**Background**

A builder of packing lines for feed mills and cement works needs an automatic rotary arm stretch wrapper with a top platen and its own roller conveyor. The pallet stands still while the film goes round it, because bagged loads topple when they are turned. The builder will make about 40 a year. The first customers wrap by hand today and want machines this season.

**Goals**

- Wrap 30 loads an hour unattended, from catching the film's start to cutting it and laying down its end.
- Take pallets 1,200 mm long and 800 or 1,000 mm wide, fed lengthwise, 600 to 1,700 mm high and up to 2,000 kg. Tops may be uneven.
- Stretch the film to at least twice its length.
- Let at least two wrapped loads wait for the forklift.
- Cost no more than 30,000 euros to make, bought parts included.

**Constraints**

- Incoming rollers stand 500 mm above the floor. Film rolls are 500 mm wide and 260 mm across, on a 76 mm core.
- Supply is 380 V three-phase, 4.3 kW in all, and air at 6 bar. The line builder provides the control cabinet and fence.
- The hall gives 5.5 m of height and 4.2 m across the flow. The slab allows 2,500 kg for the machine.
- Every piece must pass a lorry door 2.4 m wide and 2.5 m high.
- Nothing raised may drop when power or air fails. The film unit must also stay up if whatever lifts it breaks.
- The air is dusty, and the plants run two shifts.
- The maker is a steel fabricator. Its largest mill takes work of 3.2 by 1 m, and there is no money for casting patterns or stamping tools.

## Design

**What has to clear what**

A 1,200 x 1,000 load has its corners 781 mm from the arm's axis. With the mast at 1,310 mm, the film carriage reaches in to 1,008 mm, which leaves 227 mm to the load and room for a film clamp beside the rollers. A full film roll sweeps out to 1,565 mm. The ties between the legs start at 1,670 mm, so the gantry is 3,500 mm wide, or 3,660 over its foot plates.

Below, the carriage passes 28 mm over the conveyor's chain guard and 25 mm over the rail's photocells. I estimate that the loaded arm sags 4 mm of that.

**Four legs, not one column**

The arm, carriage, film and platen hang about 400 kg from the centre. One column outside the swing would carry 4 kN x 1.7 m = 6.8 kN m. Made of 140 x 140 x 4 tube, it would lean by 0.016 rad and drop the mast on the far side by about 48 mm, straight into the rollers. 

The arm is only partly balanced. About 195 kg hangs at 1.31 m, against 39 kg of counterweight. That leaves a tilting moment of 2 kN m and, at 15 rpm, a turning side force of 205 kg m x 1.57² = 0.5 kN. Four legs fixed at both ends sway about 0.3 mm under it. Full balance would need some 160 kg more on the tail and raise the inertia by about 60%, so I accept the moment.

The slab's limit keeps the frame in thin-walled tube: 28 m of it weighs about 480 kg. The legs are split at 2,455 mm. The top frame then travels as a piece 3,570 x 2,120 x 945 mm, which passes the lorry door. A one-piece gantry 3,400 mm high would not pass in any position.

**Turning the arm round a fixed centre**

The platen must hang inside the arm's circle, so nothing can hold it from the side. A fixed hollow post therefore passes down through the slewing ring, and the platen's rod runs inside it. The slip ring hangs round the post and lifts out with it.

The ring has 82 teeth of module 5, the pinion 26. With a 30:1 gearmotor of 1.1 kW the arm makes 15 rpm with 650 N m. Its inertia is about 420 kg m², so it is up to speed in 420 x 1.57 / 650 = 1 s.

The arm is a 140 x 80 x 4 tube. At the hub, 1.9 kN x 1.15 m over 62,000 mm³ gives 35 MPa. The lower corners, where the tube enters the hub cone, are worse: I estimate 165 MPa, to be confirmed with strain gauges. Each tube therefore lies 20 mm deep on a ring inside the cone.

The ring's seat has to be milled after welding, and the top frame is too big for the mill. So the drive plate is first welded to the two bridge beams. That bridge, 1,770 x 740 mm, is milled in one set-up, and the frame is welded round it. A cast hub would need a pattern. The cone is spun from sheet instead and welded to laser-cut rings.

**Raising the film without letting it fall**

The loaded carriage weighs about 110 kg, or 1.1 kN. An 80:1 worm gearmotor of 0.37 kW gives 65 N m on a 40.6 mm sprocket radius: 1.6 kN at 72 mm/s, with a spring brake. The roller chain runs in the slot between the mast's two tubes. A screw or a servo axis would place the carriage more finely, but the film, before it narrows in stretching, overlaps by over 200 mm a turn, so the price isn't justified.

A finger rests on the taut chain. If the chain goes slack, a spring turns two toothed cams into the mast. They start 3 mm from it and bite after 15 degrees.

**One motor for the stretch**

Two rubber-covered rollers stretch the film. Separate motors would make the ratio adjustable, but need a second inverter and more slip-ring ways. The cost aim decides for one 0.37 kW motor and a toothed belt of 60 to 24 teeth, a fixed 1:2.5. The fast roller delivers up to 100 m/min. The farthest load corner draws 0.781 m x 1.57 rad/s, or 74 m/min. A sprung dancer evens out the pull and has three settings.

**Pressing on an uneven top**

A standard air cylinder of 50 mm bore and 1,500 mm stroke stands on the post. It takes the machine to 5,000 mm high, which the hall allows, so a dearer telescopic one isn't needed. It lifts with 990 N against about 630 N of weight. A spring-applied lock holds 1,400 N when air fails.

The pad hangs on a ball eye and can tip 25 degrees along the flow and 12 across, so an uneven load doesn't bend the rod. A double scissor of flat bars keeps it from turning. A guide column would do that too, but would stand in the arm's path.

**Catching, cutting and laying the film**

Two jaws on one axis rise at the edge of the rollers and hold the whole web. After the first turns both fold down to the same side and slide out from under the film.

For the cut, an arm swings in from its own post. A hot wire parts the film, then a long brush lays the tail on the load. A knife would be cheaper, but must travel the height of the web and be kept sharp.

**Carrying two tonnes**

At 127 mm pitch a pallet lies on at least nine rollers, 2.2 kN each. Spread evenly under an 800 mm pallet, that bends the 76 x 2.5 tube to about 45 MPa. The fixed 20 mm axle is worse off: 1.04 kN at the right-hand rail x 108 mm to the bearing, over 785 mm³, makes 143 MPa. Each powered section has a 0.75 kW worm gearmotor with 143 N m. At 5% resistance in rollers and chains the load needs 1 kN x 38 mm = 38 N m. Chains pass the drive from roller to roller.

Three powered sections share one length and most of their parts. The last section falls by one degree and has no motor.

**Making 40 a year**

Frames are sawn tube, laser-cut plate and folded sheet, welded, then painted. The slewing ring's seats and the hinges' bores are machined after welding. Conveyor rollers, bearings, cylinders, chains and gearmotors are bought. The stretch rollers' rubber is cured on oversize and skimmed true to the bearing seats.

**Cables, assembly and service**

Cables climb inside one leg, cross to the bridge and pass the slip ring into the arm. A drag chain takes them to the carriage. Power and signals have separate cables and ring sections.

On site, the legs are anchored and tied, the top frame is bolted on, and the conveyor is levelled and gets its film clamp. The arm follows with its ring, then drive, post, counterweight, mast, carriage, platen and wiper. The arm's gearmotor lifts out upward with its pinion, and each roller lifts out alone, once any chains, guard and film clamp over it are off. Two nipples on the bridge grease the slewing ring.

**Check against the brief**

- **30 loads an hour:** the time is met on paper. For a 1,700 mm load: conveyor 16 s, until the load has left the arm's circle, carriage up and down 32 s, four extra turns 16 s, platen 3 s, film handling about 10 s. That is some 77 s of the 120 allowed. How surely the film is caught and its tail laid down is to be tested.
- **Load sizes:** met. The pad reaches from 420 to 1,920 mm above the rollers.
- **2,000 kg:** met by calculation for the drives, 38 of 143 N m. Rollers and axles are shown only for nine sharing evenly; a warped pallet, or the crest at the run-out, loads fewer. Before release, the worst share has to be worked out against the supplier's rating, and the axles thickened if it is too high. The end stop is laid out for an estimated 14 kN blow, to be tested.
- **Uneven tops:** to be tested. Near the top of its stroke the pad tips only about 6 degrees across, and it isn't meant to take side force. How uneven tall loads are has to be asked of the buyer; beyond 6 degrees, the pad must hang lower under its scissor.
- **Film stretch:** met by the belt ratio, 2.5. Slip is to be tested.
- **Waiting loads:** there is room for two, one on the third powered section and one on the run-out; the arm needs the second section clear. One degree of fall gives only 1.7% of the weight, so the rolling is to be tested. If the free rollers resist more, as the 5% taken for the powered ones suggests, the run-out needs more fall, and a stop to suit, or a drive.
- **Roller height and film roll:** met. The rollers' tops are at 500 mm. The stretch rollers' 526 mm faces take the web, 75 mm holders the core, and a 260 mm roll passes the nearest wheel stud by 15 mm.
- **Supply:** met. Motors rated at 4.09 kW, hot wire 0.13 and controls 0.07 make 4.3 kW. The conveyors stand while the arm turns, which covers the motors' losses.
- **Hall:** met in use, 5,000 mm high and 3,660 mm across. Upright, the platen cylinder would need about 5,680 mm to go in over its post, so it has to be tilted in; that is to be tested.
- **Mass:** met by estimate, about 2,200 kg of the 2,500: conveyor 940, gantry 700, arm and its drive 370, the rest 170.
- **Lorry door and mill:** met. The top frame passes the door, and the bridge and the 2,750 mm arm fit the mill.
- **Nothing drops:** met by calculation for the film carriage, by its brake (4 N m x 80 / 40.6 mm = 7.9 kN against 1.1 kN), and for the platen, by its rod lock (1,400 N against 630 N). Missed for the clamp: its jaws, with fingers of about 1.2 kg, aren't locked and can fold down when the air is vented. Before release, pilot checks in the ports of both jaw drives must trap the air that holds them up, behind valves that vent both lines when the current fails, with a hand valve to free a caught hand. The rear jaw's cylinder, otherwise the same as the push arm's, then needs ports and pilot lines of its own, which have to be worked out; how long the jaws then stay up is to be tested. If the lift chain breaks, the fall catch acts, to be tested with a full roll. Missed if the lift's gearbox or shaft breaks: the chain can then stay taut and hold the catch off. Before release, the carriage needs a further catch, tripped by its own falling speed and tested with a full roll. Its trip speed, above the lift's 72 mm/s, its place and its grip on the mast have to be worked out.
- **Dust and two shifts:** ball bearings are sealed or greased. Life is to be tested. Missed for the hot wire: feed dust can burn, and the wire could light it. Before release, a controlled supply must keep the wire well below the temperature at which settled dust smoulders. That temperature has to be found for the customers' dusts, and wire and supply chosen to suit; the cut, which may take longer, is to be tested at that heat. The customers must also say whether their halls are classed for dust explosions; all equipment in the classed area, the hot wire included, would then need that rating.
- **Cost:** not costed. Parts and labour have to be priced against the 30,000 euros before release, and lead times asked for delivery this season. The single stretch motor, chain lift, plain cylinder and repeated conveyor sections serve it.

One limit remains: a pallet fed with its 1,200 mm side across passes through, but the cutter and brush don't serve it.

The model doesn't yet show the changes due before release: it still lacks the jaws' pilot checks, venting valves and hand valve, the carriage's further catch and the hot wire's controlled supply.

design.py (build123d, millimetres) builds the pieces and their assembly, and ends with product, the parts list, where each made piece names the folder of its shop programs. Its other words: bodies: what moves as one, the first standing still; joins: how the copies of a body hold; joints: a tree, each at 0 in the pose drawn; stops: copies that meet at the end of a range; loops: pins that close a linkage; couples: gears, screws, belts and cables; followers: pushed along until they touch; springs: their two ends; cables: drawn only; order: each copy with the way it comes from, and how far; show: about six seconds of the product at work; stands: false if it is held, hung or bolted down; mounted: what a wall, door or bench holds; slings: cloth or cord fast to two bodies; carries: the load of its use; yearly: how many are made in a year; spec: the ratings, loads, sizes and flows of such a product; drives: what moves each axis; tools: tool points with their payload. Part 1 of 6:

FILE: design.py
"""In-line rotary arm stretch wrapper with top platen, film cut-and-wipe unit and roller conveyor."""
import math
from itertools import pairwise

from build123d import *


UP, DOWN, RIGHT, LEFT, BACK, FRONT = (0, 0, 1), (0, 0, -1), (1, 0, 0), (-1, 0, 0), (0, 1, 0), (0, -1, 0)
ADD, CUT, KEEP = Mode.ADD, Mode.SUBTRACT, Mode.INTERSECT
THROUGH = (-4000, 4000)
CENTRE = [(0, 0)]
BOTH = (1, -1)


def sin(a):
    return math.sin(math.radians(a))


def cos(a):
    return math.cos(math.radians(a))


def tan(a):
    return math.tan(math.radians(a))


def polar(r, a, centre=(0, 0)):
    return centre[0] + r * cos(a), centre[1] + r * sin(a)


def bolt_circle(r, n, start=0):
    return [polar(r, start + 360 * k / n) for k in range(n)]


def grid(dx, dy, centre=(0, 0)):
    return [(centre[0] + i * dx / 2, centre[1] + j * dy / 2) for i in BOTH for j in BOTH]


def ends(size):
    """A size about zero, or a pair, as (from, to)."""
    return tuple(sorted(size)) if isinstance(size, tuple) else (-size / 2, size / 2)


def bend_radius(t):
    return t if t < 3 else t + 1


def pitch_radius(teeth):
    return CHAIN_PITCH / 2 / sin(180 / teeth)


# Standard parts
HEX_HEAD = {6: (10, 4), 8: (13, 5.3), 10: (16, 6.4), 12: (18, 7.5)}  # ISO 4017: across flats, height
CAP_HEAD = {3: (5.5, 2.5), 4: (7, 3), 5: (8.5, 4), 6: (10, 5), 8: (13, 6), 10: (16, 8), 12: (18, 10)}  # ISO 4762: head, key
BUTTON_HEAD = {5: (9.5, 2.75, 3), 6: (10.5, 3.3, 4), 8: (14, 4.4, 5)}  # ISO 7380: head, height, key
SUNK_HEAD = 2.24  # ISO 10642: head over thread diameter
NUT = {4: (7, 3.2), 5: (8, 4.7), 12: (18, 10.8)}  # ISO 4032: across flats, height
THIN_NUT = {12: (18, 6), 16: (24, 8)}  # ISO 4035
SHOULDER = {12: (10, 16, 18, 9), 16: (12, 18, 24, 11)}  # ISO 7379: thread, its length, head, its height
SHOULDER_PLAY = 0.2
PITCH = {3: 0.5, 4: 0.7, 5: 0.8, 6: 1, 8: 1.25, 10: 1.5, 12: 1.75, 16: 2}
CLEAR = {3: 3.4, 4: 4.5, 5: 5.5, 6: 6.6, 8: 9, 10: 11, 12: 13.5}  # ISO 273 clearance holes
BEARING = {6001: (12, 28, 8, 17.1), 6003: (17, 35, 10, 22.8)}  # bore, outside, width, over the inner ring
BUSH = {12: (14, 20, 1), 20: (23, 30, 1.5), 30: (34, 42, 2)}  # flanged plain bushes: outside, flange, its thickness
KEYWAY = {5: (5, 3, 2.3), 6: (6, 3.5, 2.8), 8: (7, 4, 3.3)}  # DIN 6885: key height, depth in the shaft, depth in the hub
UNIT_BOLTS, UNIT_BASE, UNIT_GRUB = 90, 12, 29.5  # UCFL204: bolt pitch, flange thickness, height of the grub screw
CHAIN_PITCH, CHAIN_H, CHAIN_W, TOOTH_W = 12.7, 11.8, 15, 7.2  # ISO 606 08B-1
CHAIN_INNER, CHAIN_OUTER, CHAIN_PLATE, CHAIN_PIN = 11.3, 11.4, 1.5, 4.45  # over its inner link, between its outer plates
TAB_W, TAB_HOLE, TAB_TOP = 23.2, 13.7, 20.8  # its straight M2 attachment tabs
WAVE_WASHER = (29, 34.6, 0.4, 1.7)  # for a 35 mm bearing: bore, outside, sheet, working height
SENSOR_L, SHORT_SENSOR_L = 50, 30  # M12 x 1 inductive sensors
EYE, EYE_SCREWS = (40, 30, 15), [(-14, -8), (14, -8)]
LEAD_IN, SEAT_GRIP = 0.5, 0.02  # chamfer on what is pushed together; N7 seats of the bearings that turn with their tube
EARTH_LUG = 5  # height of the cable lug on an M6 earth stud

# Gantry
GANTRY_X, GANTRY_Y, GANTRY_H = 3500, 2050, 3400
LEG, LEG_WALL = 140, 4  # square tube of legs and beams
LEG_X, LEG_Y = (GANTRY_X - LEG) / 2, (GANTRY_Y - LEG) / 2
BEAM_LOW, BEAM_Z = GANTRY_H - LEG, GANTRY_H - LEG / 2
FOOT, FOOT_T, ANCHOR_PITCH = 300, 15, 230  # for four M16 floor anchors
RIB_W, RIB_H, RIB_T = 75, 105, 10
SPLICE_Z, SPLICE, SPLICE_T = 2455, 210, 10
SPLICE_EDGE, SPLICE_PITCH = 88, 80  # two M12 a side
LOWER_LEG_L, UPPER_LEG_L = SPLICE_Z - SPLICE_T - FOOT_T, BEAM_LOW - SPLICE_Z - SPLICE_T
LOWER_LEG_Z = FOOT_T + LOWER_LEG_L / 2
KNEE = 210  # along leg and beam
TIE_H, TIE_W, TIE_WALL, TIE_PITCH, TIE_OUT = 120, 60, 4, 1900, 20
TIE_PLATE, TIE_BOLTS, TIE_PAD_T = (80, 210, 10), grid(46, 174), 12
TIE_L = 2 * (LEG_Y - LEG / 2 - TIE_PAD_T - TIE_PLATE[2])
BRIDGE_X = 300
RISER = (LEG_X - 25, LEG_Y + 25)  # cables pass from the far right leg into the rear beam
ELBOW, ELBOW_H, ELBOW_REACH = (LEG_X + 20, LEG_Y + 43), 55, 35  # the platen's air comes out on top of that corner
CONNECTOR_Z, CONNECTOR_SCREWS, CONNECTOR_WINDOW = 450, grid(32, 130), (35, 112, 4)  # size 24B bulkhead housing and its panel cut-out
EARTH_Z, SPLICE_EARTH = 330, 70  # a strap bridges the splice of that leg, between studs so far from it
STOP_Z, STOP_SCREWS = 1300, [(-20, -27), (20, 27)]  # emergency stop
DRIVE_PLATE_X, DRIVE_PLATE_Y, DRIVE_PLATE_T = 580, (-420, 300), 20

# Slewing drive
MODULE, RING_TEETH, PINION_TEETH, BACKLASH = 5, 82, 26, 0.2  # tooth counts
PINION_AT = (0, -MODULE * (RING_TEETH + PINION_TEETH) / 2)
PINION_Z, PINION_FACE, PINION_L, PINION_BORE = 3184, 46, 70, 30  # the shaft's shoulder holds its hub 2 mm off the motor's spigot
MOTOR_SPIGOT, MOTOR_FLANGE, MOTOR_BOLTS = 180, (250, 15), bolt_circle(107.5, 4, 45)  # IEC flange FF215; the pinion passes its seat
MOTOR_H, MOTOR_COWL = 525, (156, 135)
MOTOR_SEAT = MOTOR_SPIGOT + 0.15
RING_PILOT, RING_SPLIT = 2, 146.8
RING_INNER, RING_OUTER_H, RING_BORE = 50, 48, 212  # heights of the two rings, bore
RING_INNER_BOLTS, RING_OUTER_BOLTS = bolt_circle(124, 12, 15), bolt_circle(168, 12, 15)
RING_ACCESS, RING_SPIGOT = bolt_circle(168, 2, 135), 3  # holes for a key over the geared ring's screws; the hub centres that ring
GREASE_R, GREASE_ANGLES = 128, (60, 240)  # nipples on the drive plate, over the fixed ring's two grease ports
GREASE_PORTS = [polar(GREASE_R, a) for a in GREASE_ANGLES]
CUT_ANGLE = 36  # the mast stops here for the cut
HOME_R = 186
HOME_SENSOR, HOME_FLAG = (0, HOME_R), polar(HOME_R, 90 - CUT_ANGLE)  # a screw in the geared ring then stands under the sensor
POST_D, POST_WALL, POST_Z = 120, 4, (2944, 3280)  # fixed hollow post through the hub
POST_FLANGE, POST_BOLTS, POST_CAP = (220, 12), bolt_circle(124, 4), (130, 12)
POST_FOOT_Z, POST_SPIGOT = 2890, 8
SLIP_Z, SLIP_D, SLIP_WAY = 3070, 200, 206  # the slip ring hangs from the post's flange, and lifts out with it through bores of this size
SLIP_STAY, SLIP_FEEDS = bolt_circle(78, 4, 45), [polar(80, a) for a in (160, 180, 200)]
SLIP_TONGUE = (94, 12)  # reach and width of the hub's tongue, which drives the rotor and lets it float
PORTAL_X, PORTAL_Y, PORTAL_TOP, PORTAL_TUBE = 200, 62, 3688, 50
PORTAL_FOOT_T, PORTAL_BOLTS = 8, bolt_circle(42, 2, 90)
PORTAL_POST_L = PORTAL_TOP - PORTAL_TUBE / 2 - BEAM_LOW - PORTAL_FOOT_T
PLATEN_VALVE, VALVE_SCREWS = (120, 230), [(-60, 0), (60, 0)]

# Arm; x runs from the axis to the mast
ARM_ANGLE = CUT_ANGLE
HUB_FLANGE, HUB_Z, HUB_T = 450, 3158, 22
HUB_DRAINS = bolt_circle(125, 4, 45)  # for spent grease
HUB_TOP = HUB_Z + HUB_T
RING_H = BEAM_LOW - DRIVE_PLATE_T + RING_PILOT - HUB_TOP  # over both rings
CONE_Z, CONE_R, CONE_ANGLE, CONE_T = 2946, 95, 23, 4
CONE_HOLE, CONE_HOLE_Z = 70, 3010
ARM_H, ARM_W, ARM_WALL, ARM_Z = 140, 80, 4, 3032
ARM_TOP, ARM_ROOT, ARM_END, TAIL_END = ARM_Z + ARM_H / 2, 96, 1180, 1360
LOWER_RING = (174, ARM_Z - ARM_H / 2 - CONE_Z - CONE_T)  # fills the height from the floor of the cone to the tubes, which lap it by 20 mm
CONE_WINDOW = (ARM_W + 0.3, ARM_H + 0.3)
HUB_RING_D = 2 * (CONE_R + (ARM_TOP - CONE_Z) * tan(CONE_ANGLE) - CONE_T / cos(CONE_ANGLE)) - 0.2
HUB_EARTH = (0, 130)  # under the upper hub ring
WEIGHT, WEIGHT_R = (220, 180, 40), 1370
CHEEK_L, CHEEK_T, SLUG = 285, 12, (120, 70)  # the slug inside the tube
WEIGHT_BOLTS = grid(210, 80, (140, 0))  # from the face plate inward, and up
BOX_R, BOX, BOX_H, BOX_SCREWS = 1050, 150, 50, [(-55, 0), (25, 0)]
BOX_HOLE, RUN_Z = (56, 0), 3022  # cables run inside the arm at this height
LID_SCREWS, BOARD, BOARD_SCREWS, BOARD_Z = grid(132, 132), (80, 100), grid(70, 90), 12

# Mast head and lift; x runs outward from the mast's centre
MAST_R, SHAFT_Z = 1310, 3015
HEAD_T, HEAD_X, HEAD_LOW = 10, (-180, 80), 2871
HEAD_PLATE, HEAD_WINDOW, HEAD_BOLTS = (180, 224), (110, 72), grid(140, 180)
HEAD_COVER_Z, HEAD_HOLE = (2900, 3075), (-22, -95)  # screws of the end cover, and its hole for the cables
DUCT, DUCT_X, DUCT_DROP = (40, 20, 2), (-90, 70), 15  # keeps the cables off the chain; the limit switches' leads drop out of it
DUCT_Y, DUCT_Z = (DUCT[1] - ARM_W) / 2, SHAFT_Z + HEAD_HOLE[1]
HEAD_EARTH, MAST_EARTH = (40, 2920), (45, 2810)  # on the far cheek and on the back of the mast
MAST_D, MAST_W, MAST_WALL, MAST_GAP = 120, 60, 4, 30
MAST_Z, MAST_CAP_T, MAST_FOOT_T = (550, 2846), 15, 10
MAST_MID, MAST_SIDE = sum(MAST_Z) / 2, MAST_GAP / 2 + MAST_W
BUFFER, BUFFERS = 20, [(-30, 100), (-30, -100)]
LIMIT_X, LIMIT_Z, LIMIT_SCREWS = 42, (585, 2688), [(0, -14), (0, 14)]
OUTPUT_D, SPROCKET_L, SPROCKET_SCREW, COWL_L = 25, 24, 16, 70
LIFT_GEAR, LIFT_GEAR_Y = (50, 60, 92, 138, 280), -170  # size 050: worm offset, half length, width, motor, its length with the brake
LIFT_FLANGE_BOLTS, LIFT_SPIGOT = bolt_circle(50, 4, 45), 70
SLEEVE_SCREW = -LIFT_GEAR[2] / 2 - 7
LIFT_SHAFT, LIFT_KEYS = (-230, 28, 85), ((-170, 56), (8, 28))  # end, shoulder, end; middle and length of the keys
LIFT_TEETH, LIFT_LINKS = 20, 392
LIFT_SPAN = (LIFT_LINKS - LIFT_TEETH) / 2 * CHAIN_PITCH
IDLER_Z, FORK_Z, FORK_BLOCK, FORK_T = SHAFT_Z - LIFT_SPAN, 570, (40, 20, 30), 4
TENSION_SCREW = 45  # M10; it draws the fork down while its head stays on the mast's foot, clear of the conveyor
DRAG_X, DRAG_Y, DRAG_R, DRAG_W, DRAG_H, DRAG_LINK = 150, -47.5, 75, 50, 35, 40
DRAG_TOP, DRAG_LOOP, DRAG_END, DRAG_SCREWS = 2660, 625, 1035, [(-13, -20), (13, -20)]

# Film carriage, in the mast's x and y and at the foot of its travel
LIFT = 1670
BASE_Z, DECK_Z, PLATE_T = 532, 1094, 12
FLOOR_Z, DECK_TOP = BASE_Z + PLATE_T, DECK_Z + PLATE_T
DECK_X, DECK_Y, COVER_Z = (-267, -70), (-108, 362), (DECK_Z - 1, DECK_Z + 76)
SIDE_Y, SIDE_T, BACK_X, SPINE_X = 95, 10, -130, (-140, -70)
WHEEL_D, WHEEL_FACE, WHEEL_Z, EARS = 50, (23, 48), (622, 1020), ((570, 657), (985, 1055))
WHEEL_X, WHEEL_SET, STUD_SLOT = (MAST_D + WHEEL_D) / 2, 1.5, 12.5  # back and side wheels are set to the mast in slots
LUG_X, LUG_SLOT, LUG_WHEEL = -35, 25, 30  # side wheels stand on lugs over the ears
LUG_H = MAST_Z[1] - BUFFER - LIFT - EARS[1][1]
DECK_SCREWS = [(x, side * (SIDE_Y + SIDE_T / 2)) for x in (-128, -85) for side in BOTH] + [(BACK_X + SIDE_T / 2, -20)]
DECK_DOWELS = [(-116, side * (SIDE_Y + SIDE_T / 2)) for side in BOTH]
COVER_SCREWS = (-245, -105)
CABLE_HOLE, CARRIAGE_EARTH = (-98, 900), (-120, 960)
ANCHOR_X, ANCHOR_Z, ANCHOR_T = -pitch_radius(LIFT_TEETH) - CHAIN_H / 2, 700, 12  # the back of the chain's front strand
ANCHOR_BOLTS = [(ANCHOR_X + CHAIN_H / 2 - TAB_HOLE, side * CHAIN_PITCH / 2) for side in BOTH]
ANCHOR_NOSE = ANCHOR_X + CHAIN_H / 2 - TAB_TOP - 3
ANCHOR_LUG, ANCHOR_LUG_T = ((-116, -84), (-56, 26)), 10  # the anchor's tail, and the lug on the carriage that it is screwed to
ANCHOR_SCREWS = [(sum(ANCHOR_LUG[0]) / 2, z) for z in (-40, 10)]
# Fall catch: a finger rests on the taut chain; when that goes slack, a spring turns two toothed spiral cams into the mast
CATCH, CATCH_GAP, CATCH_PITCH, CATCH_SWING = (-92, 800), 3, 20, 15  # pivot; the teeth's gap to the mast, the spiral's pitch angle, its turn until they touch
CATCH_T, CATCH_CAM_Y, CATCH_LUG_Y, FINGER_T, FINGER_DROP = 10, 24, 40, 8, 40
CATCH_EAR, CATCH_POST = polar(30, 55), (-14, 72)  # the spring's anchors, from the pivot
CATCH_HOOK_Y, CATCH_POST_D = 16, 6  # the spring's plane; its hooks, 7.6 inside, pass over the posts and drop into their grooves
CATCH_SPRING = (10, 1.2, math.dist(CATCH_EAR, CATCH_POST) - CATCH_POST_D)  # outside, wire, fitted length
BRACKET_SCREWS, BRACKET_H, BRACKET_T = [(15, 0), (42, 0)], 50, 5
# Pre-stretch: HTD 5M belts, 20:60 from the motor and 24:60 between the rollers, stretch the film 1:2.5
FAST, SLOW, FILM_MOTOR = (-180, -4.5), (-180, 112), (-147.5, 304.7)
ROLLER_D, CORE_D, FILM_FACE, PULLEY_BORE = 70, 40, 526, 15
BELT_W, BELT_BACK, PULLEY_FACE, PULLEY_L = 15, 1.7, 20, 28
PULLEY_Z = (DECK_TOP + 2, DECK_TOP + 2 + PULLEY_L)
TENSIONER, TENSIONER_TEETH, TENSIONER_SET = (-99.4, 60), 20, 4  # inside the 500 mm ratio belt; its slot takes up 5 mm of belt each way
FILM_MOTOR_BOLTS, FILM_MOTOR_SPIGOT = bolt_circle(42.5, 4, 45), 70  # IEC 71 B14
MOTOR_SLOTS, BELT_SET = [(FILM_MOTOR[0] + x, FILM_MOTOR[1] + y) for x, y in FILM_MOTOR_BOLTS], 3  # the motor slides so far each way to tension its belt
MOTOR_RECESS = (FILM_MOTOR_SPIGOT + 2 * BELT_SET + 1, 3)
IDLER_D, IDLER_L, AXLE_L = 35, 522, 524
GATE_IDLERS, FIXED_IDLER = [(-170, 54), (-170, 172)], (-230, 210)
GATE_X, GATE_Y, GATE_T, WINDOW_Y, WINDOW_Z = -270, (-85, 150), 4, (-38, 107), (590, 1000)
GATE_TOP = FLOOR_Z + AXLE_L + 2 * GATE_T
GATE_RIB, GATE_RIB_Y = (18, 6, 506), (-45, 114)  # inside, on each side of the window
KNUCKLE, HINGE_LUG_T = 20, 10
TORQUE_HINGE = (16, 50, 17)  # sleeve, its length, head; two of them hold the gate's 18 N m wherever it is left
HINGE = (GATE_X - KNUCKLE / 2, FLOOR_Z + 12)
GATE_SENSOR, GATE_SENSOR_GAP, GATE_LEAD = (-255, -22), 3, (-100, -35)  # through the deck, over the shut gate's lip
LATCH, TONGUE_X, TONGUE_T, TONGUE_W = (28, DECK_Z - 58), -244, 8, 24
DANCER, DANCER_ARM, DANCER_ANGLE, DANCER_SWING, DANCER_ARM_T = (-229, -68), 65, 310, 55, 6
DANCER_Z = (FLOOR_Z + DECK_Z) / 2 - AXLE_L / 2
VANE_W, VANE_T, VANE_EAR, VANE_STOP, EAR_ANGLE = 16, 8, 25, 24, -65
VANE_R, VANE_ANGLE = 26, 80  # over the swing, the vane's spiral edge crosses the whole face of the sensor that stands here
FLAT_DEPTH, FLAT_L = 1, 20  # on the dancer shaft, for the vane's set screw
DANCER_SENSOR, DANCER_EAR = polar(VANE_R, VANE_ANGLE, DANCER), polar(VANE_EAR, EAR_ANGLE, DANCER)
VANE_STOPS = [polar(VANE_W / 2 + 3, a + side * 90, polar(VANE_STOP, a, DANCER)) for side, a in zip(BOTH, (EAR_ANGLE, EAR_ANGLE - DANCER_SWING))]
SPRING_POSTS, SPRING_Z = [(x, -82) for x in (-115, -100, -85)], DECK_TOP + 23  # for a light, a usual and a heavy wrap: about 30, 50 and 75 N in the film
DANCER_SPRING = (20, 2.5, math.dist(DANCER_EAR, SPRING_POSTS[1]) - 8)  # outside, wire, fitted length
LOAD_EYE = (-247, 300)
SPINDLE, SPINDLE_D, SPINDLE_L = (100, 265), 25, 530  # for a 500 x 260 roll on a 76 core
SPOOL_TUBE, HOLDER_H, HOLDER_SEAT, HOLDER_FLANGE = (32, 420), 56, 25, 20  # the flange sets the web on the middle of the rollers

# Top platen, raised
STROKE = 1500
CYLINDER_E, CYLINDER_CAP, CYLINDER_BOLTS = 65, 33, grid(46.5, 46.5)  # ISO 15552, bore 50
CYLINDER_FLANGE, FLANGE_BOLTS, ROD_LOCK_L = (110, 12), grid(90, 45), 90  # its MF1 flange, under a spring-applied rod lock
CYLINDER_Z = POST_Z[1] + POST_CAP[1] + CYLINDER_FLANGE[1] + ROD_LOCK_L  # on top of the post, where ports and lock can be reached
STROKE_SENSOR = (12, 26, 8)  # a strip along the barrel, from y to y, and its height
CYLINDER_L = STROKE + 106
CHANNEL_L, CHANNEL_H, CHANNEL_T, CHANNEL_PIVOT = 300, 62, 4, (120, 40)
ROD_END_Z, ROD_THREAD = 2630, (-17, 15)
ROD_EYE, ROD_EYE_L, ROD_BALL = (42, 15, 27), 64, (16, 28.6, 21)  # ISO 8139 M16 x 1.5: head, its width, shank; the ball's bore, sphere and width
BALL_Z, BALL_TILT, BALL_SWING = ROD_END_Z - ROD_EYE_L, 12, 25  # the pad tips so far across its pin, and about it
CAP_Z, CAP_D, CAP_T, CLEVIS_GAP, CLEVIS_T = BALL_Z - 30, 90, 12, 30, 10
SCISSOR_Z = (POST_FOOT_Z + ROD_END_Z) / 2
BAR_W, BAR_T, CROSS_HALF, CROSS_RISE, RUNG = 45, 8, 560, 32, 280
TIP_X = math.sqrt(CROSS_HALF ** 2 - CROSS_RISE ** 2)
LINK_L = math.dist((CHANNEL_PIVOT[0], POST_FOOT_Z - CHANNEL_PIVOT[1]), (TIP_X, SCISSOR_Z + CROSS_RISE))
SLIDER, BAR_GAP = (50, 60, 50), 1.5  # the gap takes a bush's flange
INNER_Y, LINK_Y, OUTER_Y = (SLIDER[1] / 2 + BAR_GAP + k * (BAR_T + BAR_GAP) for k in range(3))  # inner faces of the three layers
CHANNEL_W = 2 * (LINK_Y - 2)  # 1 mm a side is left for the brake's scatter and the coat
PLATEN_Z, PLATEN_D, PLATEN_T, PAD_T = 2445, 900, 3, 25
RIBS, RIB_START, PLATEN_RIB_T = 8, 30, 4
STAY_W, STAY_T, STAY_Z, SEAM_T = 30, 6, (2428, 2610), 5
SKIRT_D, SKIRT_T, SKIRT_Z, SKIRT_GAP, SKIRT_SEAM = 1030, 2, (2437, 2640), 45, -127.5  # two halves, so that the pad hangs level
SKIRT_R = SKIRT_D / 2 - SKIRT_T
STAY_R = math.sqrt(SKIRT_R ** 2 - (STAY_W / 2) ** 2) - STAY_T
SKIRT_SCREW_Z, SEAM_SPAN, SEAM_SCREWS = (2588, 2470), 12, [(side * 4.5, z) for side in BOTH for z in (2530, 2615)]  # seam: degrees

# Roller conveyor, square to the gantry and with its roller face centred under the arm
CONVEYOR_TOP, ROLL_D, ROLL_WALL, ROLL_PITCH, ROLL_AXLE, ROLL_NOSE = 500, 76, 2.5, 127, 20, 30
ROLL_Z, ROLL_X = CONVEYOR_TOP - ROLL_D / 2, (-650, 585)
CONVEYOR_X = -sum(ROLL_X) / 2
SECTION_ROLLS, RUN_OUT_ROLLS, SECTIONS, RUN_OUT_FALL = 12, 18, 3, 1
SECTION_L, RUN_OUT_L, RAIL_GAP = SECTION_ROLLS * ROLL_PITCH, RUN_OUT_ROLLS * ROLL_PITCH, 4
RAIL_X, RAIL_T, RAIL_LOW, RAIL_FLANGE = 686, 6, 382, 60
FISHPLATE, FISHPLATE_Z, FISHPLATE_BOLTS = (150, 34, 8), 415, (25, 60)  # inside the rails, across each joint
END_STOP, END_STOP_Z, END_BUFFER, END_BUFFERS = (60, 120, 6), CONVEYOR_TOP + 30, (50, 45), [(10, side * 330) for side in BOTH]
STOP_CHEEK_T, STOP_LAP, STOP_LAP_Z = 10, 170, (402, 490)  # the stop is welded between two cheeks that lap the rails
ROLL_TEETH, CHAIN_ROWS = 14, (627, 605)
GUARD_X, GUARD_T, GUARD_Z, GUARD_SCREWS = 592, 2, (480, 502), [(y, 490) for y in (-635, 0, 635)]
GUARD_JOINT = 422  # where the guard meets the drive rail's lip, just under the rollers
DRIVE_GUARD, DRIVE_GUARD_Y = (50, 150), 671  # a tube round the chain that comes up from the motor
STAND_LEG, STAND_LEG_T, STAND_Z, STAND_NUT_T = 60, 4, 95, 10
STAND_X = RAIL_X - STAND_LEG / 2
FOOT_PIVOT, FOOT_STUD, FOOT_ANCHOR = 9, (20, 120), 55  # levelling foot: height of its swivel, its thread above that, its hole for an M12 floor anchor
STAND_TIE, STAND_TIE_Z, STAND_EARTH_Z = 50, (122, 347), 190
SECTION_STANDS, RUN_OUT_STANDS = (632, 0, -632), (853, -297, -1017)
ROLL_GEAR, ROLL_GEAR_X, ROLL_GEAR_Z = (63, 72, 103, 158, 255), 520, 239  # size 063
ROLL_GEAR_BOLTS, BED_T, BED_SET, DRIVE_SPAN = grid(85, 100), 8, 8, 18 * CHAIN_PITCH
SHIMS, SHIM_T = 4, 3  # pulled out one by one, they lower the motor and take up 23 mm of chain
ROLL_GEAR_Y = (SECTION_L - ROLL_PITCH) / 2 - math.sqrt(DRIVE_SPAN ** 2 - (ROLL_Z - ROLL_GEAR_Z) ** 2)
BED_TOP = ROLL_GEAR_Z - ROLL_GEAR[1] - SHIMS * SHIM_T
DRIVE_GUARD_Z = (BED_TOP, GUARD_JOINT - 1)
RAIL_EYES, RAIL_EYE_Z = (-600, 254), CONVEYOR_TOP - 8
END_EYE, END_EYE_H, END_EYE_SCREWS, END_EYE_T = (-17, -350), 38, [(-22, -14), (-22, 14)], 4
VALVE_PLATE, VALVE_PLATE_Y, VALVE_PITCH = (300, 270, 5), 410, 28
VALVE_FACE = STAND_LEG - RAIL_X - 2 * VALVE_PLATE[2]
MANIFOLD_Z, MANIFOLD_SCREWS, FILTER_AT, FILTER_SCREWS = -65, [(-85, 0), (85, 0)], (-70, -155), [(-30, 0), (30, 0)]
TERMINAL_BOX, TERMINAL_BOX_X, TERMINAL_BOX_BOLTS = (500, 200, 180), -150, (-220, 220)
BOX_BAR = (30, STAND_TIE_Z[1] - STAND_TIE_Z[0] + 24, 10)
TERMINAL_BOX_Y = SECTION_STANDS[-1] - SECTION_L + STAND_TIE / 2 + BOX_BAR[2]

# Air cylinders of clamp and wiper
CRANK, EYE_W = 70, 16  # levers of the small cylinders; width of the balls in all cylinders' eyes
CRANK_THROW = CRANK * cos(45)
CYLINDERS = {"Small": (25, 100, 245, 10, 8), "Large": (40, 160, 330, 16, 12)}  # bore, stroke, closed length, rod, pin
SPACER, EYE_THREAD = {8: 9, 12: 19}, 10  # by pin; a screw clamps ball and spacer on their lug

# Film clamp: two jaws on one axis, lying open over the chain guard at the edge of the roller face
# The rear jaw turns on a tube, and the front jaw on a shaft inside it. Both go down to the rear, out from under the first turns of film.
CLAMP_Y, CLAMP_Z = -170, CONVEYOR_TOP + 28
JAW_X, JAW_T, JAW_L, JAW_PAD, JAW_BACK = 622, 20, 555, 5, 20  # raised, the jaws hold the whole web
JAW_SHAFT, JAW_TUBE, JAW_PLAY = 20, (30, 4), 0.5
JAW_ARM, JAW_ARM_X = (70, 10), JAW_X + JAW_T + JAW_PLAY + BUSH[JAW_SHAFT][2]
JAW_CRANK, JAW_CRANK_X, JAW_CRANK_T = 112, 734, 12
JAW_THROW = JAW_CRANK * cos(45)
JAW_PIN = (-JAW_THROW - CYLINDERS["Large"][2], -JAW_THROW)  # the cylinder's fixed eye, along the conveyor and up from the axis
CLAMP_T, CLAMP_HEAD, CLAMP_STRIP = 16, (84, 32), (-132, -92)  # the plate: width and top of its head, and the strip below
CLAMP_X = JAW_CRANK_X + JAW_CRANK_T + 2 * SPACER[12] + EYE_W + CLAMP_T
STAND_OFF, STAND_OFFS = 36, [(y, sum(CLAMP_STRIP) / 2) for y in (-450, 125)]
SLEEVE_D, SLEEVE_X = 45, (JAW_CRANK_X + JAW_CRANK_T + JAW_PLAY + BUSH[30][2], CLAMP_X + CLAMP_T - 4)
JAW_TUBE_X = (JAW_ARM_X, SLEEVE_X[1] + 1.5)
ACTUATOR, ACTUATOR_DROP, ACTUATOR_SCREWS = (380, 75), 42, grid(60, 44)  # length and side of its barrels, which lie so far under the axis
ACTUATOR_BORE, ACTUATOR_HUB, ACTUATOR_KEY = 19, 14, 40

# Cut-and-wipe unit, parked; x runs from the pivot along the push arm. It serves loads 800 to 1000 wide, and swings clear of one of 1200.
WIPER_AT, WIPER_ANGLE, WIPER_SWING = (1590, -710), -112, 84
WIPER_POST, WIPER_POST_X, WIPER_FOOT, WIPER_FOOT_T = 60, -80, 240, 12
FORK_X, FORK_Y, FORK_PLATE_T, SWIVEL_D = 900, 34, 10, 30
WIPER_PIVOT, CUTTER_PIVOT = (0, FORK_Y), (12, -FORK_Y)  # from the middle of the fork
PUSH_ARM, PUSH_ARM_Z, PUSH_HUB = (80, 50, FORK_X - 30), 1025, (50, 90)
PUSH_TOP, PUSH_LOW = PUSH_ARM_Z + PUSH_ARM[0] / 2, PUSH_ARM_Z - PUSH_ARM[0] / 2
SWIVEL_HALF = PUSH_ARM[0] / 2 - BUSH[12][2] - 0.5
PUSH_PIN, PUSH_LUG_X = (75, 56), 415  # the large cylinder's two eyes; its piston stays 15 mm or more off either end
PUSH_LUG_T, WIPER_PLATE_T = 12, 10
WIPER_PLATE_Z = (960, PUSH_TOP + PUSH_LUG_T + 2 * SPACER[12] + EYE_W)
DAMPER_R, DAMPER_Z, DAMPER_L, DAMPER_LUG = 100, 1010, 80, (40, 55, 10)  # a shock absorber stops the arm at each end; its lug's width, distance and thickness
LEVER_Z, LEVER_T, LEVER_ANGLE, TOOL_ANGLE, CUTTER_ANGLE = 1005, 10, 135, 40, 100
TAB_L, TAB_T, TAB_SCREWS = 62, 10, [(48, PUSH_ARM_Z + z) for z in (0, 25)]
WIPER_LEG, WIPER_LOW, WIPER_T = (70, 155), 615, 6
BRUSH_R, BRUSH_Z, BRUSH_DROOP = 420, (615, 1055), (40, 20)  # its bristles reach 100 mm into the side of a load 800 wide, and lay its whole tail down
BRUSH_HOLDER, BRUSH_SCREWS = (45, 15, 10, 3), [(125, z) for z in (640, 770, 900, 1030)]  # its width, its channel's depth and thickness, its flange
BOW_T, BOW_SPINE, BOW_ARM = 10, (46, 76), 22
WIRE_R, WIRE_Z = 220, (555, 1078)
WIRE_POSTS = (58, 28)  # from the ends of the bow's lower and upper arm to the wire


# Features. Each works on the open BuildPart; a sketch has the two coordinates that "axis" leaves, in their order.
def pull(sketch, span, axis="z", mode=ADD):
    low, high = ends(span)
    plane = {"x": Plane.YZ.offset(low), "y": Plane.XZ.offset(-high), "z": Plane.XY.offset(low)}[axis]
    extrude(sketch.moved(plane.location), amount=high - low, dir=plane.z_dir, mode=mode)


def outline(points):
    """A polygon; a third number rounds that corner."""
    with BuildSketch() as sketch:
        turn = sum(a[0] * b[1] - a[1] * b[0] for a, b in pairwise([*points, points[0]]))
        Polygon(*[q[:2] for q in (points if turn > 0 else points[::-1])], align=None)
        for x, y, r in (q for q in points if len(q) == 3 and q[2]):
            fillet(sketch.vertices().sort_by_distance((x, y, 0))[0], r)
    return sketch.sketch


def profile(points, span, axis="z", mode=ADD):
    pull(outline(points), span, axis, mode)


def block(u, v, span, r=0, axis="z", mode=ADD):
    (u0, u1), (v0, v1) = ends(u), ends(v)
    profile([(u0, v0, r), (u1, v0, r), (u1, v1, r), (u0, v1, r)], span, axis, mode)


def rounds(d, span, points=CENTRE, axis="z", mode=ADD):
    with BuildSketch() as sketch:
        with Locations(*points):
            Circle(d / 2)
    pull(sketch.sketch, span, axis, mode)


def holes(d, points=CENTRE, span=THROUGH, axis="z"):
    rounds(d, span, points, axis, CUT)


def countersunk(d, points, z, up=UP):
    """Clearance holes for ISO 10642 screws whose heads lie flush at height z."""
    with Locations(*[at(x, y, z, up) for x, y in points]):
        CounterSinkHole(CLEAR[d] / 2, SUNK_HEAD * d / 2, depth=20, counter_sink_angle=90)


def slot(a, b, width, span, axis="z", mode=ADD):
    with BuildSketch() as sketch:
        SlotCenterPoint(((a[0] + b[0]) / 2, (a[1] + b[1]) / 2), b, width)
    pull(sketch.sketch, span, axis, mode)


def hexagon(across, span, mode=ADD):
    profile(bolt_circle(across / 2 / cos(30), 6), span, mode=mode)


def turned(points, mode=ADD):
    """Revolves (radius, z) points about z; a third number chamfers that corner."""
    line = []
    for before, here, after in zip(points[-1:] + points[:-1], points, points[1:] + points[:1]):
        corner = Vector(*here[:2])
        line += [tuple(corner + (Vector(*q[:2]) - corner).normalized() * here[2])[:2] for q in (before, after)] if len(here) == 3 else [here]
    revolve(outline(line).moved(Plane.XZ.location), Axis.Z, mode=mode)


def tube(w, h, wall, length, start=0, end=0):
    """Cold-formed hollow section about z, its ends mitred across w."""
    block(w, h, length + 2 * w, 2 * wall)
    block(w - 2 * wall, h - 2 * wall, THROUGH, wall, mode=CUT)
    reach = w / 2 + 1
    profile([(x * reach, z * length / 2 + x * reach * tan(a)) for x, z, a in ((-1, -1, start), (1, -1, start), (1, 1, end), (-1, 1, end))], h + 2, "y", KEEP)


def strip(path, t, r):
    """Section of a sheet that lies to the left of the path and bends with the inner radius r."""
    lefts = [Vector(a[1] - b[1], b[0] - a[0]).normalized() for a, b in pairwise(path)]
    near, far = [], []
    for point, a, b in zip(path, lefts[:1] + lefts, lefts + lefts[-1:]):
        turn = round(a.cross(b).Z, 6)
        other = Vector(*point) + (a + b) * (t / (1 + a.dot(b)))
        near.append((*point, turn and (r + t if turn > 0 else r)))
        far.append((other.X, other.Y, turn and (r if turn > 0 else r + t)))
    return near + far[::-1]


def folded(path, t, span, axis="y"):
    profile(strip(path, t, bend_radius(t)), span, axis)


def hub_keyway(bore, width):
    block((0, bore / 2 + KEYWAY[width][2]), width, THROUGH, mode=CUT)


def shaft_keyway(d, width, z, length):
    slot((0, z - (length - width) / 2), (0, z + (length - width) / 2), width, (d / 2 - KEYWAY[width][1], d), "x", CUT)


def loop_round(*wheels):
    """The area inside a belt round (centre, radius) wheels, taken anticlockwise."""
    spans = list(pairwise([*wheels, wheels[0]]))
    sides = [math.degrees(math.atan2(b[1] - a[1], b[0] - a[0]) - math.acos((r1 - r2) / math.dist(a, b))) for (a, r1), (b, r2) in spans]
    with BuildSketch() as sketch:
        with BuildLine():
            for ((a, r1), (b, r2)), start, end in zip(spans, sides[-1:] + sides, sides):
                ThreePointArc(polar(r1, start, a), polar(r1, start + (end - start) % 360 / 2, a), polar(r1, end, a))
                Line(polar(r1, end, a), polar(r2, end, b))
        make_face()
    return sketch.sketch


def loop_of(r1, r2, distance):
    """The same round two wheels on the x axis."""
    return loop_round(((0, 0), r1), ((distance, 0), r2))


def sprocket_rim(teeth, z):
    """08B teeth about height z, with the shoulders that the chain's plates lie on."""
    r = pitch_radius(teeth)
    with BuildSketch() as sketch:
        Circle(r + 2.3)
        with PolarLocations(r, teeth):
            Circle(4.3, mode=CUT)
    pull(sketch.sketch, (z - TOOTH_W / 2, z + TOOTH_W / 2))
    rounds(2 * r - CHAIN_H, (z - CHAIN_W / 2, z + CHAIN_W / 2))


def gear_teeth(module, teeth, backlash, hobbed=False):
    """20 degree involute teeth, one of them on +x; a hob rounds their roots."""
    pitch = module * teeth / 2
    base, root, tip = pitch * cos(20), pitch - 1.25 * module, pitch + module

    def half(r):
        a = math.acos(base / r)
        return math.degrees((math.pi * module / 2 - backlash) / (2 * pitch) + tan(20) - math.radians(20) - math.tan(a) + a)

    low = max(base, root + module / 4)
    radii = [low + (tip - low) * (k / 5) ** 1.5 for k in range(6)]
    rise, fall = ([polar(r, side * half(r)) for r in radii] for side in (-1, 1))
    with BuildSketch() as tooth:
        with BuildLine():
            spread = math.degrees(0.36 * module / root) * hobbed
            feet = [polar(root, side * (half(low) + spread)) for side in BOTH] if hobbed else [fall[0], rise[0]]
            Polyline(feet[0], *(polar(root - 1, side * (half(low) + spread)) for side in BOTH), feet[1])
            for side, foot, flank in zip(BOTH, feet, (fall, rise)) if hobbed else ():
                ThreePointArc(foot, polar(root + module / 8, side * (half(low) + spread / 3)), flank[0])
            Spline(*rise)
            ThreePointArc(rise[-1], (tip, 0), fall[-1])
            Spline(*fall)
        make_face()
    with BuildSketch() as sketch:
        Circle(root)
        with PolarLocations(0, teeth):
            add(tooth.sketch)
    return sketch.sketch


def at(x=0, y=0, z=0, up=UP, along=None):
    """A place whose own z points "up" and whose own x points "along"."""
    return Plane((x, y, z), along or (BACK if abs(up[0]) > 0.9 else RIGHT if abs(up[0]) < 0.01 else UP), up).location


def turn(a):
    return Rot(0, 0, a)


def make_hex_screw(d, length):
    with BuildPart() as p:
        hexagon(HEX_HEAD[d][0], (0, HEX_HEAD[d][1]))
        rounds(d, (-length, 0))
    return p.part


def make_cap_screw(d, length):
    with BuildPart() as p:
        rounds(CAP_HEAD[d][0], (0, d))
        rounds(d, (-length, 0))
        hexagon(CAP_HEAD[d][1], (d / 2, d), CUT)
    return p.part


def make_button_screw(d, length):
    head, height, key = BUTTON_HEAD[d]
    with BuildPart() as p:
        turned([(0, -length), (d / 2, -length), (d / 2, 0), (head / 2, 0), (head / 2, height / 4), (0.42 * head, 0.7 * height), (0.7 * key, height), (0, height)])
        hexagon(key, (height / 3, height), CUT)
    return p.part


def make_countersunk_screw(d, length):
    with BuildPart() as p:
        turned([(0, -length), (d / 2, -length), (d / 2, (1 - SUNK_HEAD) * d / 2), (SUNK_HEAD * d / 2, 0), (0, 0)])
        hexagon(0.6 * d, (-0.4 * d, 0), CUT)
    return p.part


def make_set_screw(d, length):
    with BuildPart() as p:
        turned([(0, -length), (d / 2, -length, d / 10), (d / 2, 0), (0, 0)])
        hexagon(d / 2, (-0.4 * d, 0), CUT)
    return p.part


def make_shoulder_screw(d, length):
    thread, thread_l, head, height = SHOULDER[d]
    top = length + SHOULDER_PLAY
    with BuildPart() as p:
        rounds(thread, (-thread_l, 0))
        rounds(d - 0.03, (0, top))
        rounds(head, (top, top + height))
        hexagon(d / 2, (top + height / 2, top + height), CUT)
    return p.part


def make_nut(d, sizes=NUT):
    with BuildPart() as p:
        hexagon(sizes[d][0], (0, sizes[d][1]))
        holes(d)
    return p.part


def make_key(width, length):
    with BuildPart() as p:
        slot((0, (width - length) / 2), (0, (length - width) / 2), width, (0, KEYWAY[width][0]), "x")
    return p.part


def make_dowel(d, length):
    with BuildPart() as p:
        turned([(0, 0), (d / 2, 0, LEAD_IN), (d / 2, length, LEAD_IN), (0, length)])
    return p.part


def ball_row(r, z, play, depth=0.6):
    return [(r - depth - play, z - depth - play), (r, z - depth - play), (r, z + depth + play), (r - depth - play, z + depth + play)]


def make_outer_ring(size):
    _, outside, width, split = BEARING[size]
    with BuildPart() as p:
        turned([(split / 2 + 0.1, 0), (outside / 2, 0, 0.3), (outside / 2, width, 0.3), (split / 2 + 0.1, width)])
        turned(ball_row(split / 2 + 0.1, width / 2, 0))
    return p.part


def make_inner_ring(size):
    bore, _, width, split = BEARING[size]
    with BuildPart() as p:
        turned([(bore / 2, 0, 0.3), (split / 2, 0), (split / 2, width), (bore / 2, width, 0.3)])
        turned(ball_row(split / 2 + 0.1, width / 2, 0.1), CUT)
    return p.part


def make_wave_washer():
    bore, outside, t, height = WAVE_WASHER
    wave = (height - t) / 2
    with BuildPart() as p:
        rims = [Edge.make_spline([(*polar(d / 2, a), wave + wave * cos(3 * a)) for a in range(0, 360, 10)], periodic=True) for d in (bore, outside)]
        extrude(Face.make_surface_from_curves(*rims), amount=t, dir=UP)
    return p.part


def make_bush(d, length):
    outside, flange, t = BUSH[d]
    with BuildPart() as p:
        rounds(flange, (0, t))
        rounds(outside, (t - length, 0))
        holes(d + 0.05)
    return p.part


def make_flange_bearing():
    with BuildPart() as p:
        for side in BOTH:
            pull(loop_of(30, 11.5, UNIT_BOLTS / 2).rotate(Axis.Z, 90 - 90 * side), (0, UNIT_BASE))
        turned([(0, 0), (30, 0), (30, 25.5, 3), (0, 25.5)])
        holes(28.4)
        holes(12, bolt_circle(UNIT_BOLTS / 2, 2))
    return p.part


def make_flange_bearing_insert():
    with BuildPart() as p:
        rounds(28.2, (2.3, 33.3))
        holes(20)
        holes(6, [(0, UNIT_GRUB)], (0, 20), "y")
    return p.part


def make_grommet(d, wall):
    with BuildPart() as p:
        turned([(d / 2 - 3, 3, 1), (d / 2 + 4, 3, 1), (d / 2 + 4, 0), (d / 2, 0), (d / 2, -wall), (d / 2 + 0.6, -wall), (d / 2 - 1, -wall - 3), (d / 2 - 3, -wall - 3)])
    return p.part


def make_earth_stud():
    with BuildPart() as p:
        rounds(20, (0, EARTH_LUG - 3))
        rounds(12, (0, EARTH_LUG + 1))
        hexagon(10, (EARTH_LUG + 1, EARTH_LUG + 6))
        rounds(6, (0, 16))
    return p.part


def make_grease_nipple():
    with BuildPart() as p:
        turned([(0, -5.5), (4, -5.5, LEAD_IN), (4, 0), (3.5, 3), (2.2, 6), (3.25, 7.5), (3.25, 8.2), (1.8, 10), (0, 10)])
        hexagon(9, (0, 3))
    return p.part


def make_proximity_sensor():
    with BuildPart() as p:
        turned([(0, 0), (6, 0, LEAD_IN), (6, SENSOR_L), (4, SENSOR_L), (4, SENSOR_L + 6), (0, SENSOR_L + 6)])
    return p.part


def make_dancer_sensor():
    with BuildPart() as p:
        turned([(0, 0), (6, 0, LEAD_IN), (6, SHORT_SENSOR_L, LEAD_IN), (0, SHORT_SENSOR_L)])
    return p.part


def make_photocell():
    with BuildPart() as p:
        block(EYE[0], EYE[1], (0, EYE[2]), 2)
        holes(CLEAR[4], EYE_SCREWS)
        holes(4, [(-4, 12), (4, 12)], (0, 1))  # lenses in the mounting face and in the edge
        holes(8, [(-6, EYE[2] / 2), (6, EYE[2] / 2)], (EYE[1] / 2 - 1, EYE[1]), "y")
    return p.part


def make_chain(teeth, distance, width=CHAIN_W):
    r = pitch_radius(teeth)
    with BuildPart() as p:
        pull(loop_of(r + CHAIN_H / 2, r + CHAIN_H / 2, distance), width)
        pull(loop_of(r - CHAIN_H / 2, r - CHAIN_H / 2, distance), width, mode=CUT)
        pull(loop_of(r + 2.6, r + 2.6, distance), 7.75, mode=CUT)
    return p.part


def make_sprocket(teeth, hub):
    with BuildPart() as p:
        sprocket_rim(teeth, 0)
        rounds(hub, (0, SPROCKET_L))
        holes(OUTPUT_D)
        hub_keyway(OUTPUT_D, 8)
        holes(6, [(0, SPROCKET_SCREW)], (0, hub), "y")
    return p.part


def finned(d, span, points=CENTRE, axis="z"):
    """A motor's ribbed frame."""
    with BuildSketch() as sketch:
        with Locations(*points):
            Circle(d / 2 - 7)
            with PolarLocations(d / 2 - 5, 24, 7.5):
                Rectangle(10, 3)
    pull(sketch.sketch, span, axis)


def worm_motor(size):
    """Worm gearbox about its output axis z, with the motor along -x beside it."""
    offset, half, wide, motor, length = size
    block(2 * half, (-half, offset + 36), wide - 6, 10)
    rounds(1.6 * half, wide)
    rounds(70, (half, half + 4), [(offset, 0)], "x")
    rounds(0.85 * motor, (-half - 22, -half + 5), [(offset, 0)], "x")
    finned(motor, (-half - length + COWL_L, -half - 22), [(offset, 0)], "x")
    block((-half - 115, -half - 35), 80, (offset + 40, offset + 110), 6, "y")  # terminal box
    for side in BOTH:
        holes(8, grid(2 * half - 36, 2 * half - 36), (side * (wide / 2 - 12), side * wide))
    rounds(1.15 * half, (-wide / 2 - 3, 0))  # output cover with its spigot and screws
    rounds(10, (-wide / 2 - 3, 0), bolt_circle(0.7 * half, 6))
    block((12 - half, half - 12), (offset + 6, offset + 28), (-wide, 7 - wide / 2), 6, mode=CUT)  # pocket between the ribs over the worm


# Gantry
def make_foot_plate():
    with BuildPart() as p:
        block(FOOT, FOOT, (0, FOOT_T), 10)
        holes(18, grid(ANCHOR_PITCH, ANCHOR_PITCH))
    return p.part


def make_foot_rib():
    with BuildPart() as p:
        profile([(0, 0), (RIB_W, 0), (RIB_W, RIB_T), (RIB_T, RIB_H), (0, RIB_H)], (0, RIB_T))
    return p.part


def make_lower_leg():
    with BuildPart() as p:
        tube(LEG, LEG, LEG_WALL, LOWER_LEG_L)
    return p.part


def make_supply_leg():
    width, height, r = CONNECTOR_WINDOW
    with BuildPart() as p:
        add(make_lower_leg())
        block(width, tuple(CONNECTOR_Z - LOWER_LEG_Z + z for z in ends(height)), (0, LEG), r, "y", CUT)
        holes(20, [(0, STOP_Z - LOWER_LEG_Z)], (0, LEG), "y")
        for z, screws in ((CONNECTOR_Z, CONNECTOR_SCREWS), (STOP_Z, STOP_SCREWS)):
            holes(4, [(-x, z - LOWER_LEG_Z + dz) for x, dz in screws], (0, LEG), "y")
    return p.part

def make_splice_plate():
    with BuildPart() as p:
        block(SPLICE, SPLICE, (0, SPLICE_T), 10)
        holes(CLEAR[12], grid(2 * SPLICE_EDGE, SPLICE_PITCH) + grid(SPLICE_PITCH, 2 * SPLICE_EDGE))
        holes(60)  # cable way
    return p.part


def make_upper_leg():
    with BuildPart() as p:
        tube(LEG, LEG, LEG_WALL, UPPER_LEG_L)
    return p.part


def make_front_beam():
    with BuildPart() as p:
        tube(LEG, LEG, LEG_WALL, 2 * LEG_X, -45, 45)
    return p.part


def make_rear_beam():
    with BuildPart() as p:
        add(make_front_beam())
        holes(50, [(RISER[1] - LEG_Y, RISER[0])], (-LEG, 0), "y")
        holes(16, [(ELBOW[1] - LEG_Y, ELBOW[0])], (0, LEG), "y")
        holes(50, [(0, BRIDGE_X)], (0, LEG), "y")  # cables come out over the bridge
    return p.part


def make_side_beam():
    with BuildPart() as p:
        tube(LEG, LEG, LEG_WALL, 2 * LEG_Y, -45, 45)
    return p.part


def make_bridge_beam():
    with BuildPart() as p:
        tube(LEG, LEG, LEG_WALL, 2 * LEG_Y - LEG)
    return p.part


def make_knee():
    with BuildPart() as p:
        tube(LEG, LEG, LEG_WALL, KNEE / cos(45) - LEG, -45, 45)
    return p.part


def make_tie():
    with BuildPart() as p:
        tube(TIE_W, TIE_H, TIE_WALL, TIE_L)
    return p.part


def make_tie_plate():
    with BuildPart() as p:
        block(TIE_PLATE[0], TIE_PLATE[1], (0, TIE_PLATE[2]), 6)
        holes(CLEAR[10], TIE_BOLTS)
    return p.part


def make_tie_pad():  # gives the bolts a full thread
    with BuildPart() as p:
        block(TIE_PLATE[0] - 8, TIE_PLATE[1], (0, TIE_PAD_T), 6)
        holes(10, TIE_BOLTS)
    return p.part


def make_drive_plate():
    with BuildPart() as p:
        block(DRIVE_PLATE_X, DRIVE_PLATE_Y, (0, DRIVE_PLATE_T), 10)
        holes(SLIP_WAY)
        holes(2 * RING_SPLIT - 0.4, span=(0, RING_PILOT))  # pilot of the slewing ring
        holes(CLEAR[12], RING_INNER_BOLTS)
        holes(MOTOR_SEAT, [PINION_AT])
        holes(12, [(x + PINION_AT[0], y + PINION_AT[1]) for x, y in MOTOR_BOLTS])
        holes(10, POST_BOLTS)
        holes(26, RING_ACCESS)
        holes(12, [HOME_SENSOR])
        holes(8, GREASE_PORTS)
        holes(8, [(side * PORTAL_X, PORTAL_Y + y) for side in BOTH for _, y in PORTAL_BOLTS])
        holes(5, [(PLATEN_VALVE[0] + x, PLATEN_VALVE[1] + y) for x, y in VALVE_SCREWS])
    return p.part


def make_connector():
    with BuildPart() as p:
        block(45, 140, (0, 5), 4)
        block(43, 118, (0, 40), 4)
        block(35, 108, (28, 40), 2, mode=CUT)
        block((-21.5, -16), 10, (28, 38))  # key
        holes(CLEAR[4], CONNECTOR_SCREWS)
    return p.part


def make_hose_elbow():
    with BuildPart() as p:
        rounds(16, (-10, 0))
        hexagon(24, (0, 10))
        rounds(22, (10, ELBOW_H + 11))
        fillet(p.edges().group_by(Axis.Z)[-1], 4)
        rounds(16, (-ELBOW_REACH, 0), [(0, ELBOW_H - 2)], "x")
    return p.part


def make_stop_box():
    with BuildPart() as p:
        block(68, 68, (0, 53), 6)
        holes(CLEAR[4], STOP_SCREWS)
        holes(8.5, STOP_SCREWS, (5, 53))
    return p.part


def make_stop_button():
    with BuildPart() as p:
        turned([(0, 53), (14, 53), (14, 76), (20, 78), (20, 92, 4), (0, 92)])
    return p.part


# Slewing drive
def make_arm_motor():
    rim, t = MOTOR_FLANGE[0] / 2, MOTOR_FLANGE[1]
    with BuildPart() as p:
        turned([(0, -4), (MOTOR_SPIGOT / 2, -4, LEAD_IN), (MOTOR_SPIGOT / 2, 0), (rim, 0), (rim, t), (62, t), (62, 35), (80, 60), (80, 185), (70, 195), (0, 195)])
        finned(150, (195, MOTOR_H - MOTOR_COWL[1]))
        block(100, (305, 425), (-140, -80), 8, "x")  # terminal box with the brake's rectifier and the encoder's plug
        block(80, (315, 385), (-85, -60), axis="x")
        holes(14.5, MOTOR_BOLTS, (0, t))
        holes(38.2, span=(-5, 60))
    return p.part


def make_arm_motor_cowl():
    across, height = MOTOR_COWL
    with BuildPart() as p:
        block(across, across, (MOTOR_H - height, MOTOR_H))
        chamfer(p.edges().filter_by(Axis.Z), 36)
        chamfer(p.edges().group_by(Axis.Z)[-1], 12)
        holes(across - 6, span=(MOTOR_H - height + 2, MOTOR_H - 14))
        holes(12, bolt_circle(25, 6) + bolt_circle(46, 12), (MOTOR_H - 15, MOTOR_H))  # air inlet
    return p.part


def make_arm_motor_shaft():
    shoulder, end = PINION_Z + PINION_L - BEAM_LOW, PINION_Z + 2 - BEAM_LOW
    with BuildPart() as p:
        turned([(0, end), (PINION_BORE / 2, end, 1), (PINION_BORE / 2, shoulder), (19, shoulder), (19, 59.8), (0, 59.8)])
        shaft_keyway(PINION_BORE, 8, (shoulder + end) / 2, 56)
        holes(10, span=(end, end + 24))
    return p.part


def make_pinion():
    with BuildPart() as p:
        pull(gear_teeth(MODULE, PINION_TEETH, BACKLASH, hobbed=True), (0, PINION_FACE))
        turned([(0, PINION_FACE), (30, PINION_FACE), (30, PINION_L, 1), (0, PINION_L)])
        turned([(0, 0), (PINION_BORE / 2 + 1, 0), (PINION_BORE / 2, 1), (PINION_BORE / 2, PINION_L - 1), (PINION_BORE / 2 + 1, PINION_L), (0, PINION_L)], CUT)
        hub_keyway(PINION_BORE, 8)
    return p.part


def make_pinion_washer():
    with BuildPart() as p:
        rounds(44, (0, 5))
        holes(CLEAR[10])
    return p.part


def make_slewing_ring_inner():
    with BuildPart() as p:
        turned([(RING_BORE / 2, RING_H - RING_INNER), (RING_SPLIT - 0.25, RING_H - RING_INNER), (RING_SPLIT - 0.25, RING_H, LEAD_IN), (RING_BORE / 2, RING_H)])
        turned(ball_row(RING_SPLIT + 0.2, RING_H / 2, 0.2, 6), CUT)
        holes(12, RING_INNER_BOLTS, (RING_H - 32, RING_H))
        holes(5, GREASE_PORTS, (RING_H / 2 - 4, RING_H))
        radial_holes(4, GREASE_R + 10, [(a, RING_H / 2) for a in GREASE_ANGLES])  # on to the raceway
    return p.part


def make_slewing_ring_outer():
    with BuildPart() as p:
        pull(gear_teeth(MODULE, RING_TEETH, BACKLASH), (0, RING_OUTER_H))
        holes(2 * RING_SPLIT + 0.4)
        turned(ball_row(RING_SPLIT + 0.2, RING_H / 2, 0, 6))
        holes(CLEAR[12], RING_OUTER_BOLTS)
        holes(20, RING_OUTER_BOLTS, (RING_OUTER_H - 13, RING_OUTER_H))
        holes(8, [HOME_FLAG], (RING_OUTER_H - 20, RING_OUTER_H))
    return p.part


def make_slip_ring_stator():
    low, top = SLIP_Z - HUB_TOP, BEAM_LOW - HUB_TOP
    with BuildPart() as p:
        turned([(POST_D / 2 + 0.5, low), (70, low), (70, 10), (92, 10), (92, top), (POST_D / 2 + 0.5, top, 1)])
        turned(ball_row(70.2, low / 2, 0.2, 3), CUT)
        holes(8, SLIP_STAY, (top - 22, top))
    return p.part


def make_slip_ring_rotor():
    low, (reach, width) = SLIP_Z - HUB_TOP, SLIP_TONGUE
    with BuildPart() as p:
        turned([(70.2, low), (SLIP_D / 2, low, 1), (SLIP_D / 2, 5), (70.2, 5)])
        turned(ball_row(70.2, low / 2, 0, 3))
        block((-SLIP_D, 3 - reach), width + 0.4, (low, ARM_TOP + 20 - HUB_TOP), mode=CUT)
    return p.part


def make_post_tube():
    with BuildPart() as p:
        rounds(POST_D, (0, POST_Z[1] - POST_Z[0]))
        holes(POST_D - 2 * POST_WALL)
    return p.part


def make_post_flange():
    with BuildPart() as p:
        rounds(POST_FLANGE[0], (0, POST_FLANGE[1]))
        for ear in POST_BOLTS:  # between the heads of the slewing ring's screws
            slot((0, 0), ear, 28, (0, POST_FLANGE[1]))
        holes(POST_D + 0.4)
        holes(CLEAR[10], POST_BOLTS)
        holes(CLEAR[8], SLIP_STAY)
        holes(14, SLIP_FEEDS)
    return p.part


def make_post_cap():
    with BuildPart() as p:
        rounds(POST_CAP[0], (0, POST_CAP[1]))
        holes(40.4)  # pilot for the cylinder's collar, ISO 15552
        holes(8, FLANGE_BOLTS)
    return p.part


def make_post_foot():  # its bush takes the platen's side load off the cylinder's gland
    step, spigot, (outside, flange, _) = POST_Z[0] - POST_FOOT_Z, POST_D / 2 - POST_WALL - 0.3, BUSH[20]
    top = step + POST_SPIGOT
    with BuildPart() as p:
        turned([(flange / 2 + 0.5, 0), (45, 0, 1), (45, step - 14), (POST_D / 2, step - 14, 1), (POST_D / 2, step), (spigot, step), (spigot, top, 1),
                (outside / 2, top, 1), (outside / 2, 2, LEAD_IN), (flange / 2 + 0.5, 2)])
        holes(8, CYLINDER_BOLTS, (0, 18))
    return p.part


def make_portal_post():
    with BuildPart() as p:
        tube(PORTAL_TUBE, PORTAL_TUBE, 3, PORTAL_POST_L, 0, 45)
    return p.part


def make_portal_beam():
    with BuildPart() as p:
        tube(PORTAL_TUBE, PORTAL_TUBE, 3, 2 * PORTAL_X, -45, 45)
    return p.part


def make_portal_foot():
    with BuildPart() as p:
        block(PORTAL_TUBE + 6, 114, (0, PORTAL_FOOT_T), 5)
        holes(CLEAR[8], PORTAL_BOLTS)
    return p.part


def make_cylinder_yoke():  # steadies the platen cylinder
    with BuildPart() as p:
        block((-60, 70), (-48, PORTAL_Y + PORTAL_TUBE / 2), (0, 6), 8)
        block(CYLINDER_E + 1.2, CYLINDER_E + 1.2, THROUGH, 3, mode=CUT)
        block((0, 57), (-10, STROKE_SENSOR[1] + 2), THROUGH, 3, mode=CUT)
    return p.part
